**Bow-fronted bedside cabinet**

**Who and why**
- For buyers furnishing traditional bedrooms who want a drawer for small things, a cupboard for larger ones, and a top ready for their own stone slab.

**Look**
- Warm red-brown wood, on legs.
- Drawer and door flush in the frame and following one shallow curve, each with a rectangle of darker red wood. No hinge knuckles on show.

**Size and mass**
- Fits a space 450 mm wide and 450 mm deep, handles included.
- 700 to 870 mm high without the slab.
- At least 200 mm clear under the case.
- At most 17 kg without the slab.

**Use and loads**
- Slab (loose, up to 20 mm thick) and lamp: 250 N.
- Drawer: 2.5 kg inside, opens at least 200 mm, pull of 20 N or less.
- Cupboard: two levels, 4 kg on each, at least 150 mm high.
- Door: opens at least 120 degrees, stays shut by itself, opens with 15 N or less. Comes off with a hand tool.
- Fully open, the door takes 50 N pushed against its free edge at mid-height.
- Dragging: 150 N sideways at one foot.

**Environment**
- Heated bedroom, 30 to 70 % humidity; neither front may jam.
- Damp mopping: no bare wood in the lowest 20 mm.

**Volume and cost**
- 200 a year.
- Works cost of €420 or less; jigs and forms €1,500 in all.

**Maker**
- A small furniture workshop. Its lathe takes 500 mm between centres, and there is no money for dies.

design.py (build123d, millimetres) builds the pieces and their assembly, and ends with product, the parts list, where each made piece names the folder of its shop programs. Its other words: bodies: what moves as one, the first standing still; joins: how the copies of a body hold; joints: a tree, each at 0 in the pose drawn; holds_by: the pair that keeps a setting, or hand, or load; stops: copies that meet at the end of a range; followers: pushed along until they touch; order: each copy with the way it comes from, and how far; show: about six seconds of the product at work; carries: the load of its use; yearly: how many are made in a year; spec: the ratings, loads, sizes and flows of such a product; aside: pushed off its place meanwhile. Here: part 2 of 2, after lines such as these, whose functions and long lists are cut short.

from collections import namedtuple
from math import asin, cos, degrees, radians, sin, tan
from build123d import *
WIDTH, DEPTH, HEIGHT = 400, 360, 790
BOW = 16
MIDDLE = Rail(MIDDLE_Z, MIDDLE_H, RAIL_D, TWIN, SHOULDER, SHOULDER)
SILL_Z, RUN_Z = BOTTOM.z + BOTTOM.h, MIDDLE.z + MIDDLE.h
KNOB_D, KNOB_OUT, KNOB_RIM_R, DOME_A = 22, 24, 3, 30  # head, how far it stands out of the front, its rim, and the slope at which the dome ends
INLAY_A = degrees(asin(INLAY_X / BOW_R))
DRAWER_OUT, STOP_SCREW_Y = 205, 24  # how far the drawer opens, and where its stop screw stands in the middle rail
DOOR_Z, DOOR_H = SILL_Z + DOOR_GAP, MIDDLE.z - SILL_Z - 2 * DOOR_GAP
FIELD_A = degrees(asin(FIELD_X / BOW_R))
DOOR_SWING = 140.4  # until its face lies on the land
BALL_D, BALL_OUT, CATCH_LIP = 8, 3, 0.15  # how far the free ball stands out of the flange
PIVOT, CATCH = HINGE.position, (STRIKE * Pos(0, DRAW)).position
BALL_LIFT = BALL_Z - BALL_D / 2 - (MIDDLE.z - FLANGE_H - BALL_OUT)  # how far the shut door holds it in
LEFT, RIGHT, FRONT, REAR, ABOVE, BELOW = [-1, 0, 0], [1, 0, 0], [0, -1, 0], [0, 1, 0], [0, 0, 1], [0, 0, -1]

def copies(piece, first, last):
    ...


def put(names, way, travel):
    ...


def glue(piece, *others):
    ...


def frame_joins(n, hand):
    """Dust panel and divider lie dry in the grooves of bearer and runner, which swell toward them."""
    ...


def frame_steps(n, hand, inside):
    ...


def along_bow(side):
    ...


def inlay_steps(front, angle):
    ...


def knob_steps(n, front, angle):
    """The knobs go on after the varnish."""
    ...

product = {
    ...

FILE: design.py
    "joins": [
        *frame_joins(1, "left"), *frame_joins(2, "right"),
        *glue("Back-1", "Upper back rail-1", "Lower back rail-1"), *glue("Dust panel-1", "Top rail-1", "Upper back rail-1"),
        *glue("Floor-1", "Bottom rail-1"), *glue("Middle rail-1", "Divider-1", "Catch sleeve-1"), *glue("Door stop-1", "Front post left-1"),
        *glue("Drawer front-1", "Drawer bottom-1", *copies("Drawer side", 1, 2), *copies("Drawer band", 1, 2), *copies("Drawer band upright", 1, 2)),
        *glue("Drawer back-1", "Drawer bottom-1", *copies("Drawer side", 1, 2)),
        *glue("Stop block-1", "Drawer bottom-1", "Drawer back-1"),
        *glue("Catch stile-1", "Door panel-1", *copies("Door rail", 1, 2), *copies("Dowel", 13, 16)),
        *glue("Hinge stile-1", "Door panel-1", *copies("Door rail", 1, 2), *copies("Dowel", 17, 20)),
        *glue("Door rail-1", "Door panel-1", *copies("Dowel", 13, 20)[::2]), *glue("Door rail-2", "Door panel-1", *copies("Dowel", 13, 20)[1::2]),
        *glue("Door panel-1", "Door facing-1", *copies("Door band", 1, 2), *copies("Door band upright", 1, 2)),
    ],
    "joints": [
        {"name": "drawer", "type": "slide", "on": "case", "moves": "drawer", "at": [0, 0, RUN_Z], "axis": FRONT, "range": [0, DRAWER_OUT]},
        {"name": "door", "type": "hinge", "on": "case", "moves": "door", "at": [PIVOT.X, PIVOT.Y, DOOR_Z], "axis": ABOVE, "range": [0, DOOR_SWING],
         "holds_by": ["Catch ball-1", "Strike-1"]},
        {"name": "catch", "type": "slide", "on": "case", "moves": "ball", "at": [CATCH.X, CATCH.Y, MIDDLE.z], "axis": ABOVE, "range": [-BALL_LIFT, BALL_OUT - BALL_LIFT]},
    ],
    "stops": [
        {"joint": "drawer", "at": 0, "between": ["Drawer back-1", "Drawer stop-1"]},
        {"joint": "drawer", "at": DRAWER_OUT, "between": ["Stop block-1", "Stop screw-1"]},
        {"joint": "door", "at": 0, "between": ["Catch stile-1", "Door stop-1"]},
        {"joint": "door", "at": DOOR_SWING, "between": ["Hinge stile-1", "Front post right-1"]},
    ],
    "followers": [{"joint": "catch", "between": ["Catch ball-1", "Strike-1"], "toward": -1}],
    "order": [
        frame_steps(1, "left", RIGHT), frame_steps(2, "right", LEFT),
        {"group": "sill", "steps": [{"put": ["Bottom rail-1"]}, put("Rail plate-1", ABOVE, 10), put(copies("Short screw", 1, 2), ABOVE, 20)]},
        {"group": "door head", "steps": [{"put": ["Middle rail-1"]}, put("Rail plate-2", BELOW, 10), put(copies("Short screw", 3, 4), BELOW, 20),
                                         put(["Catch sleeve-1", "Catch ball-1"], BELOW, 20)]},
        {"put": ["@left frame"]},
        put("@sill", RIGHT, 45), put("@door head", RIGHT, 45), put(["Top rail-1", "Upper back rail-1", "Lower back rail-1"], RIGHT, 45),
        put(["Floor-1", "Shelf-1"], RIGHT, 380),
        put("@right frame", RIGHT, 60),
        put(["Divider-1", "Dust panel-1"], REAR, 350),
        {"put": ["Door stop-1"], "path": [[40, 0, 0], [0, -60, 0]]},
        {"group": "door", "steps": [
            {"put": ["Door panel-1"]}, put("Door rail-1", BELOW, 10), put("Door rail-2", ABOVE, 10),
            put(copies("Dowel", 13, 16), along_bow(-1), 20), put(copies("Dowel", 17, 20), along_bow(1), 20),
            put("Catch stile-1", along_bow(-1), 20), put("Hinge stile-1", along_bow(1), 20),
            *inlay_steps("Door", FIELD_A), put("Door facing-1", FRONT, 20),  # pressed on the panel's form while the glue sets
            put("Door plate-1", BELOW, 10), put(copies("Long screw", 1, 2), BELOW, 25),
            put(["Door plate-2", "Strike-1"], ABOVE, 10), put(copies("Long screw", 3, 6), ABOVE, 25), *knob_steps(2, "Door", -FIELD_A)]},
        {**put("@door", FRONT, 50), "aside": {"Catch ball-1": [0, 0, BALL_OUT - BALL_LIFT]}},  # the strike's ramp lifts the ball
        put("Pivot screw-1", BELOW, 65), put("Pivot screw-2", ABOVE, 35),  # with these two undone, the door comes off again
        {"group": "drawer", "steps": [
            {"put": ["Drawer front-1"]}, *inlay_steps("Drawer", INLAY_A),
            put("Drawer bottom-1", REAR, 10), put("Drawer back-1", REAR, 10), put("Drawer side-1", LEFT, 20), put("Drawer side-2", RIGHT, 20),
            put("Stop block-1", BELOW, 20),
            *knob_steps(1, "Drawer", 0)]},
        put("@drawer", FRONT, 340),
        {"put": ["Stop screw-1"], "path": [[0, 0, -40], [0, DEPTH, 0]]},  # from behind; with this undone through the open door, the drawer comes out again
        put("Back-1", REAR, 20), put(copies("Short screw", 5, 12), REAR, 20),
    ],
    "show": [{"move": {"drawer": 200}, "seconds": 1.5}, {"move": {"door": 100}, "seconds": 1.5}, {"move": {"drawer": 0}, "seconds": 1.5}, {"move": {"door": 0}, "seconds": 1.5}],
    "carries": [{"on": ["Bearer-1", "Bearer-2", "Top rail-1", "Dust panel-1"], "newtons": 300}, {"on": ["Drawer bottom-1"], "newtons": 30},
                {"on": ["Shelf-1"], "newtons": 50}, {"on": ["Floor-1"], "newtons": 50}],
    "spec": {"size": [WIDTH, DEPTH + BOW + KNOB_OUT, HEIGHT], "grams": 14700, "loads": [{"joint": "door", "newtons": 60}]},
}
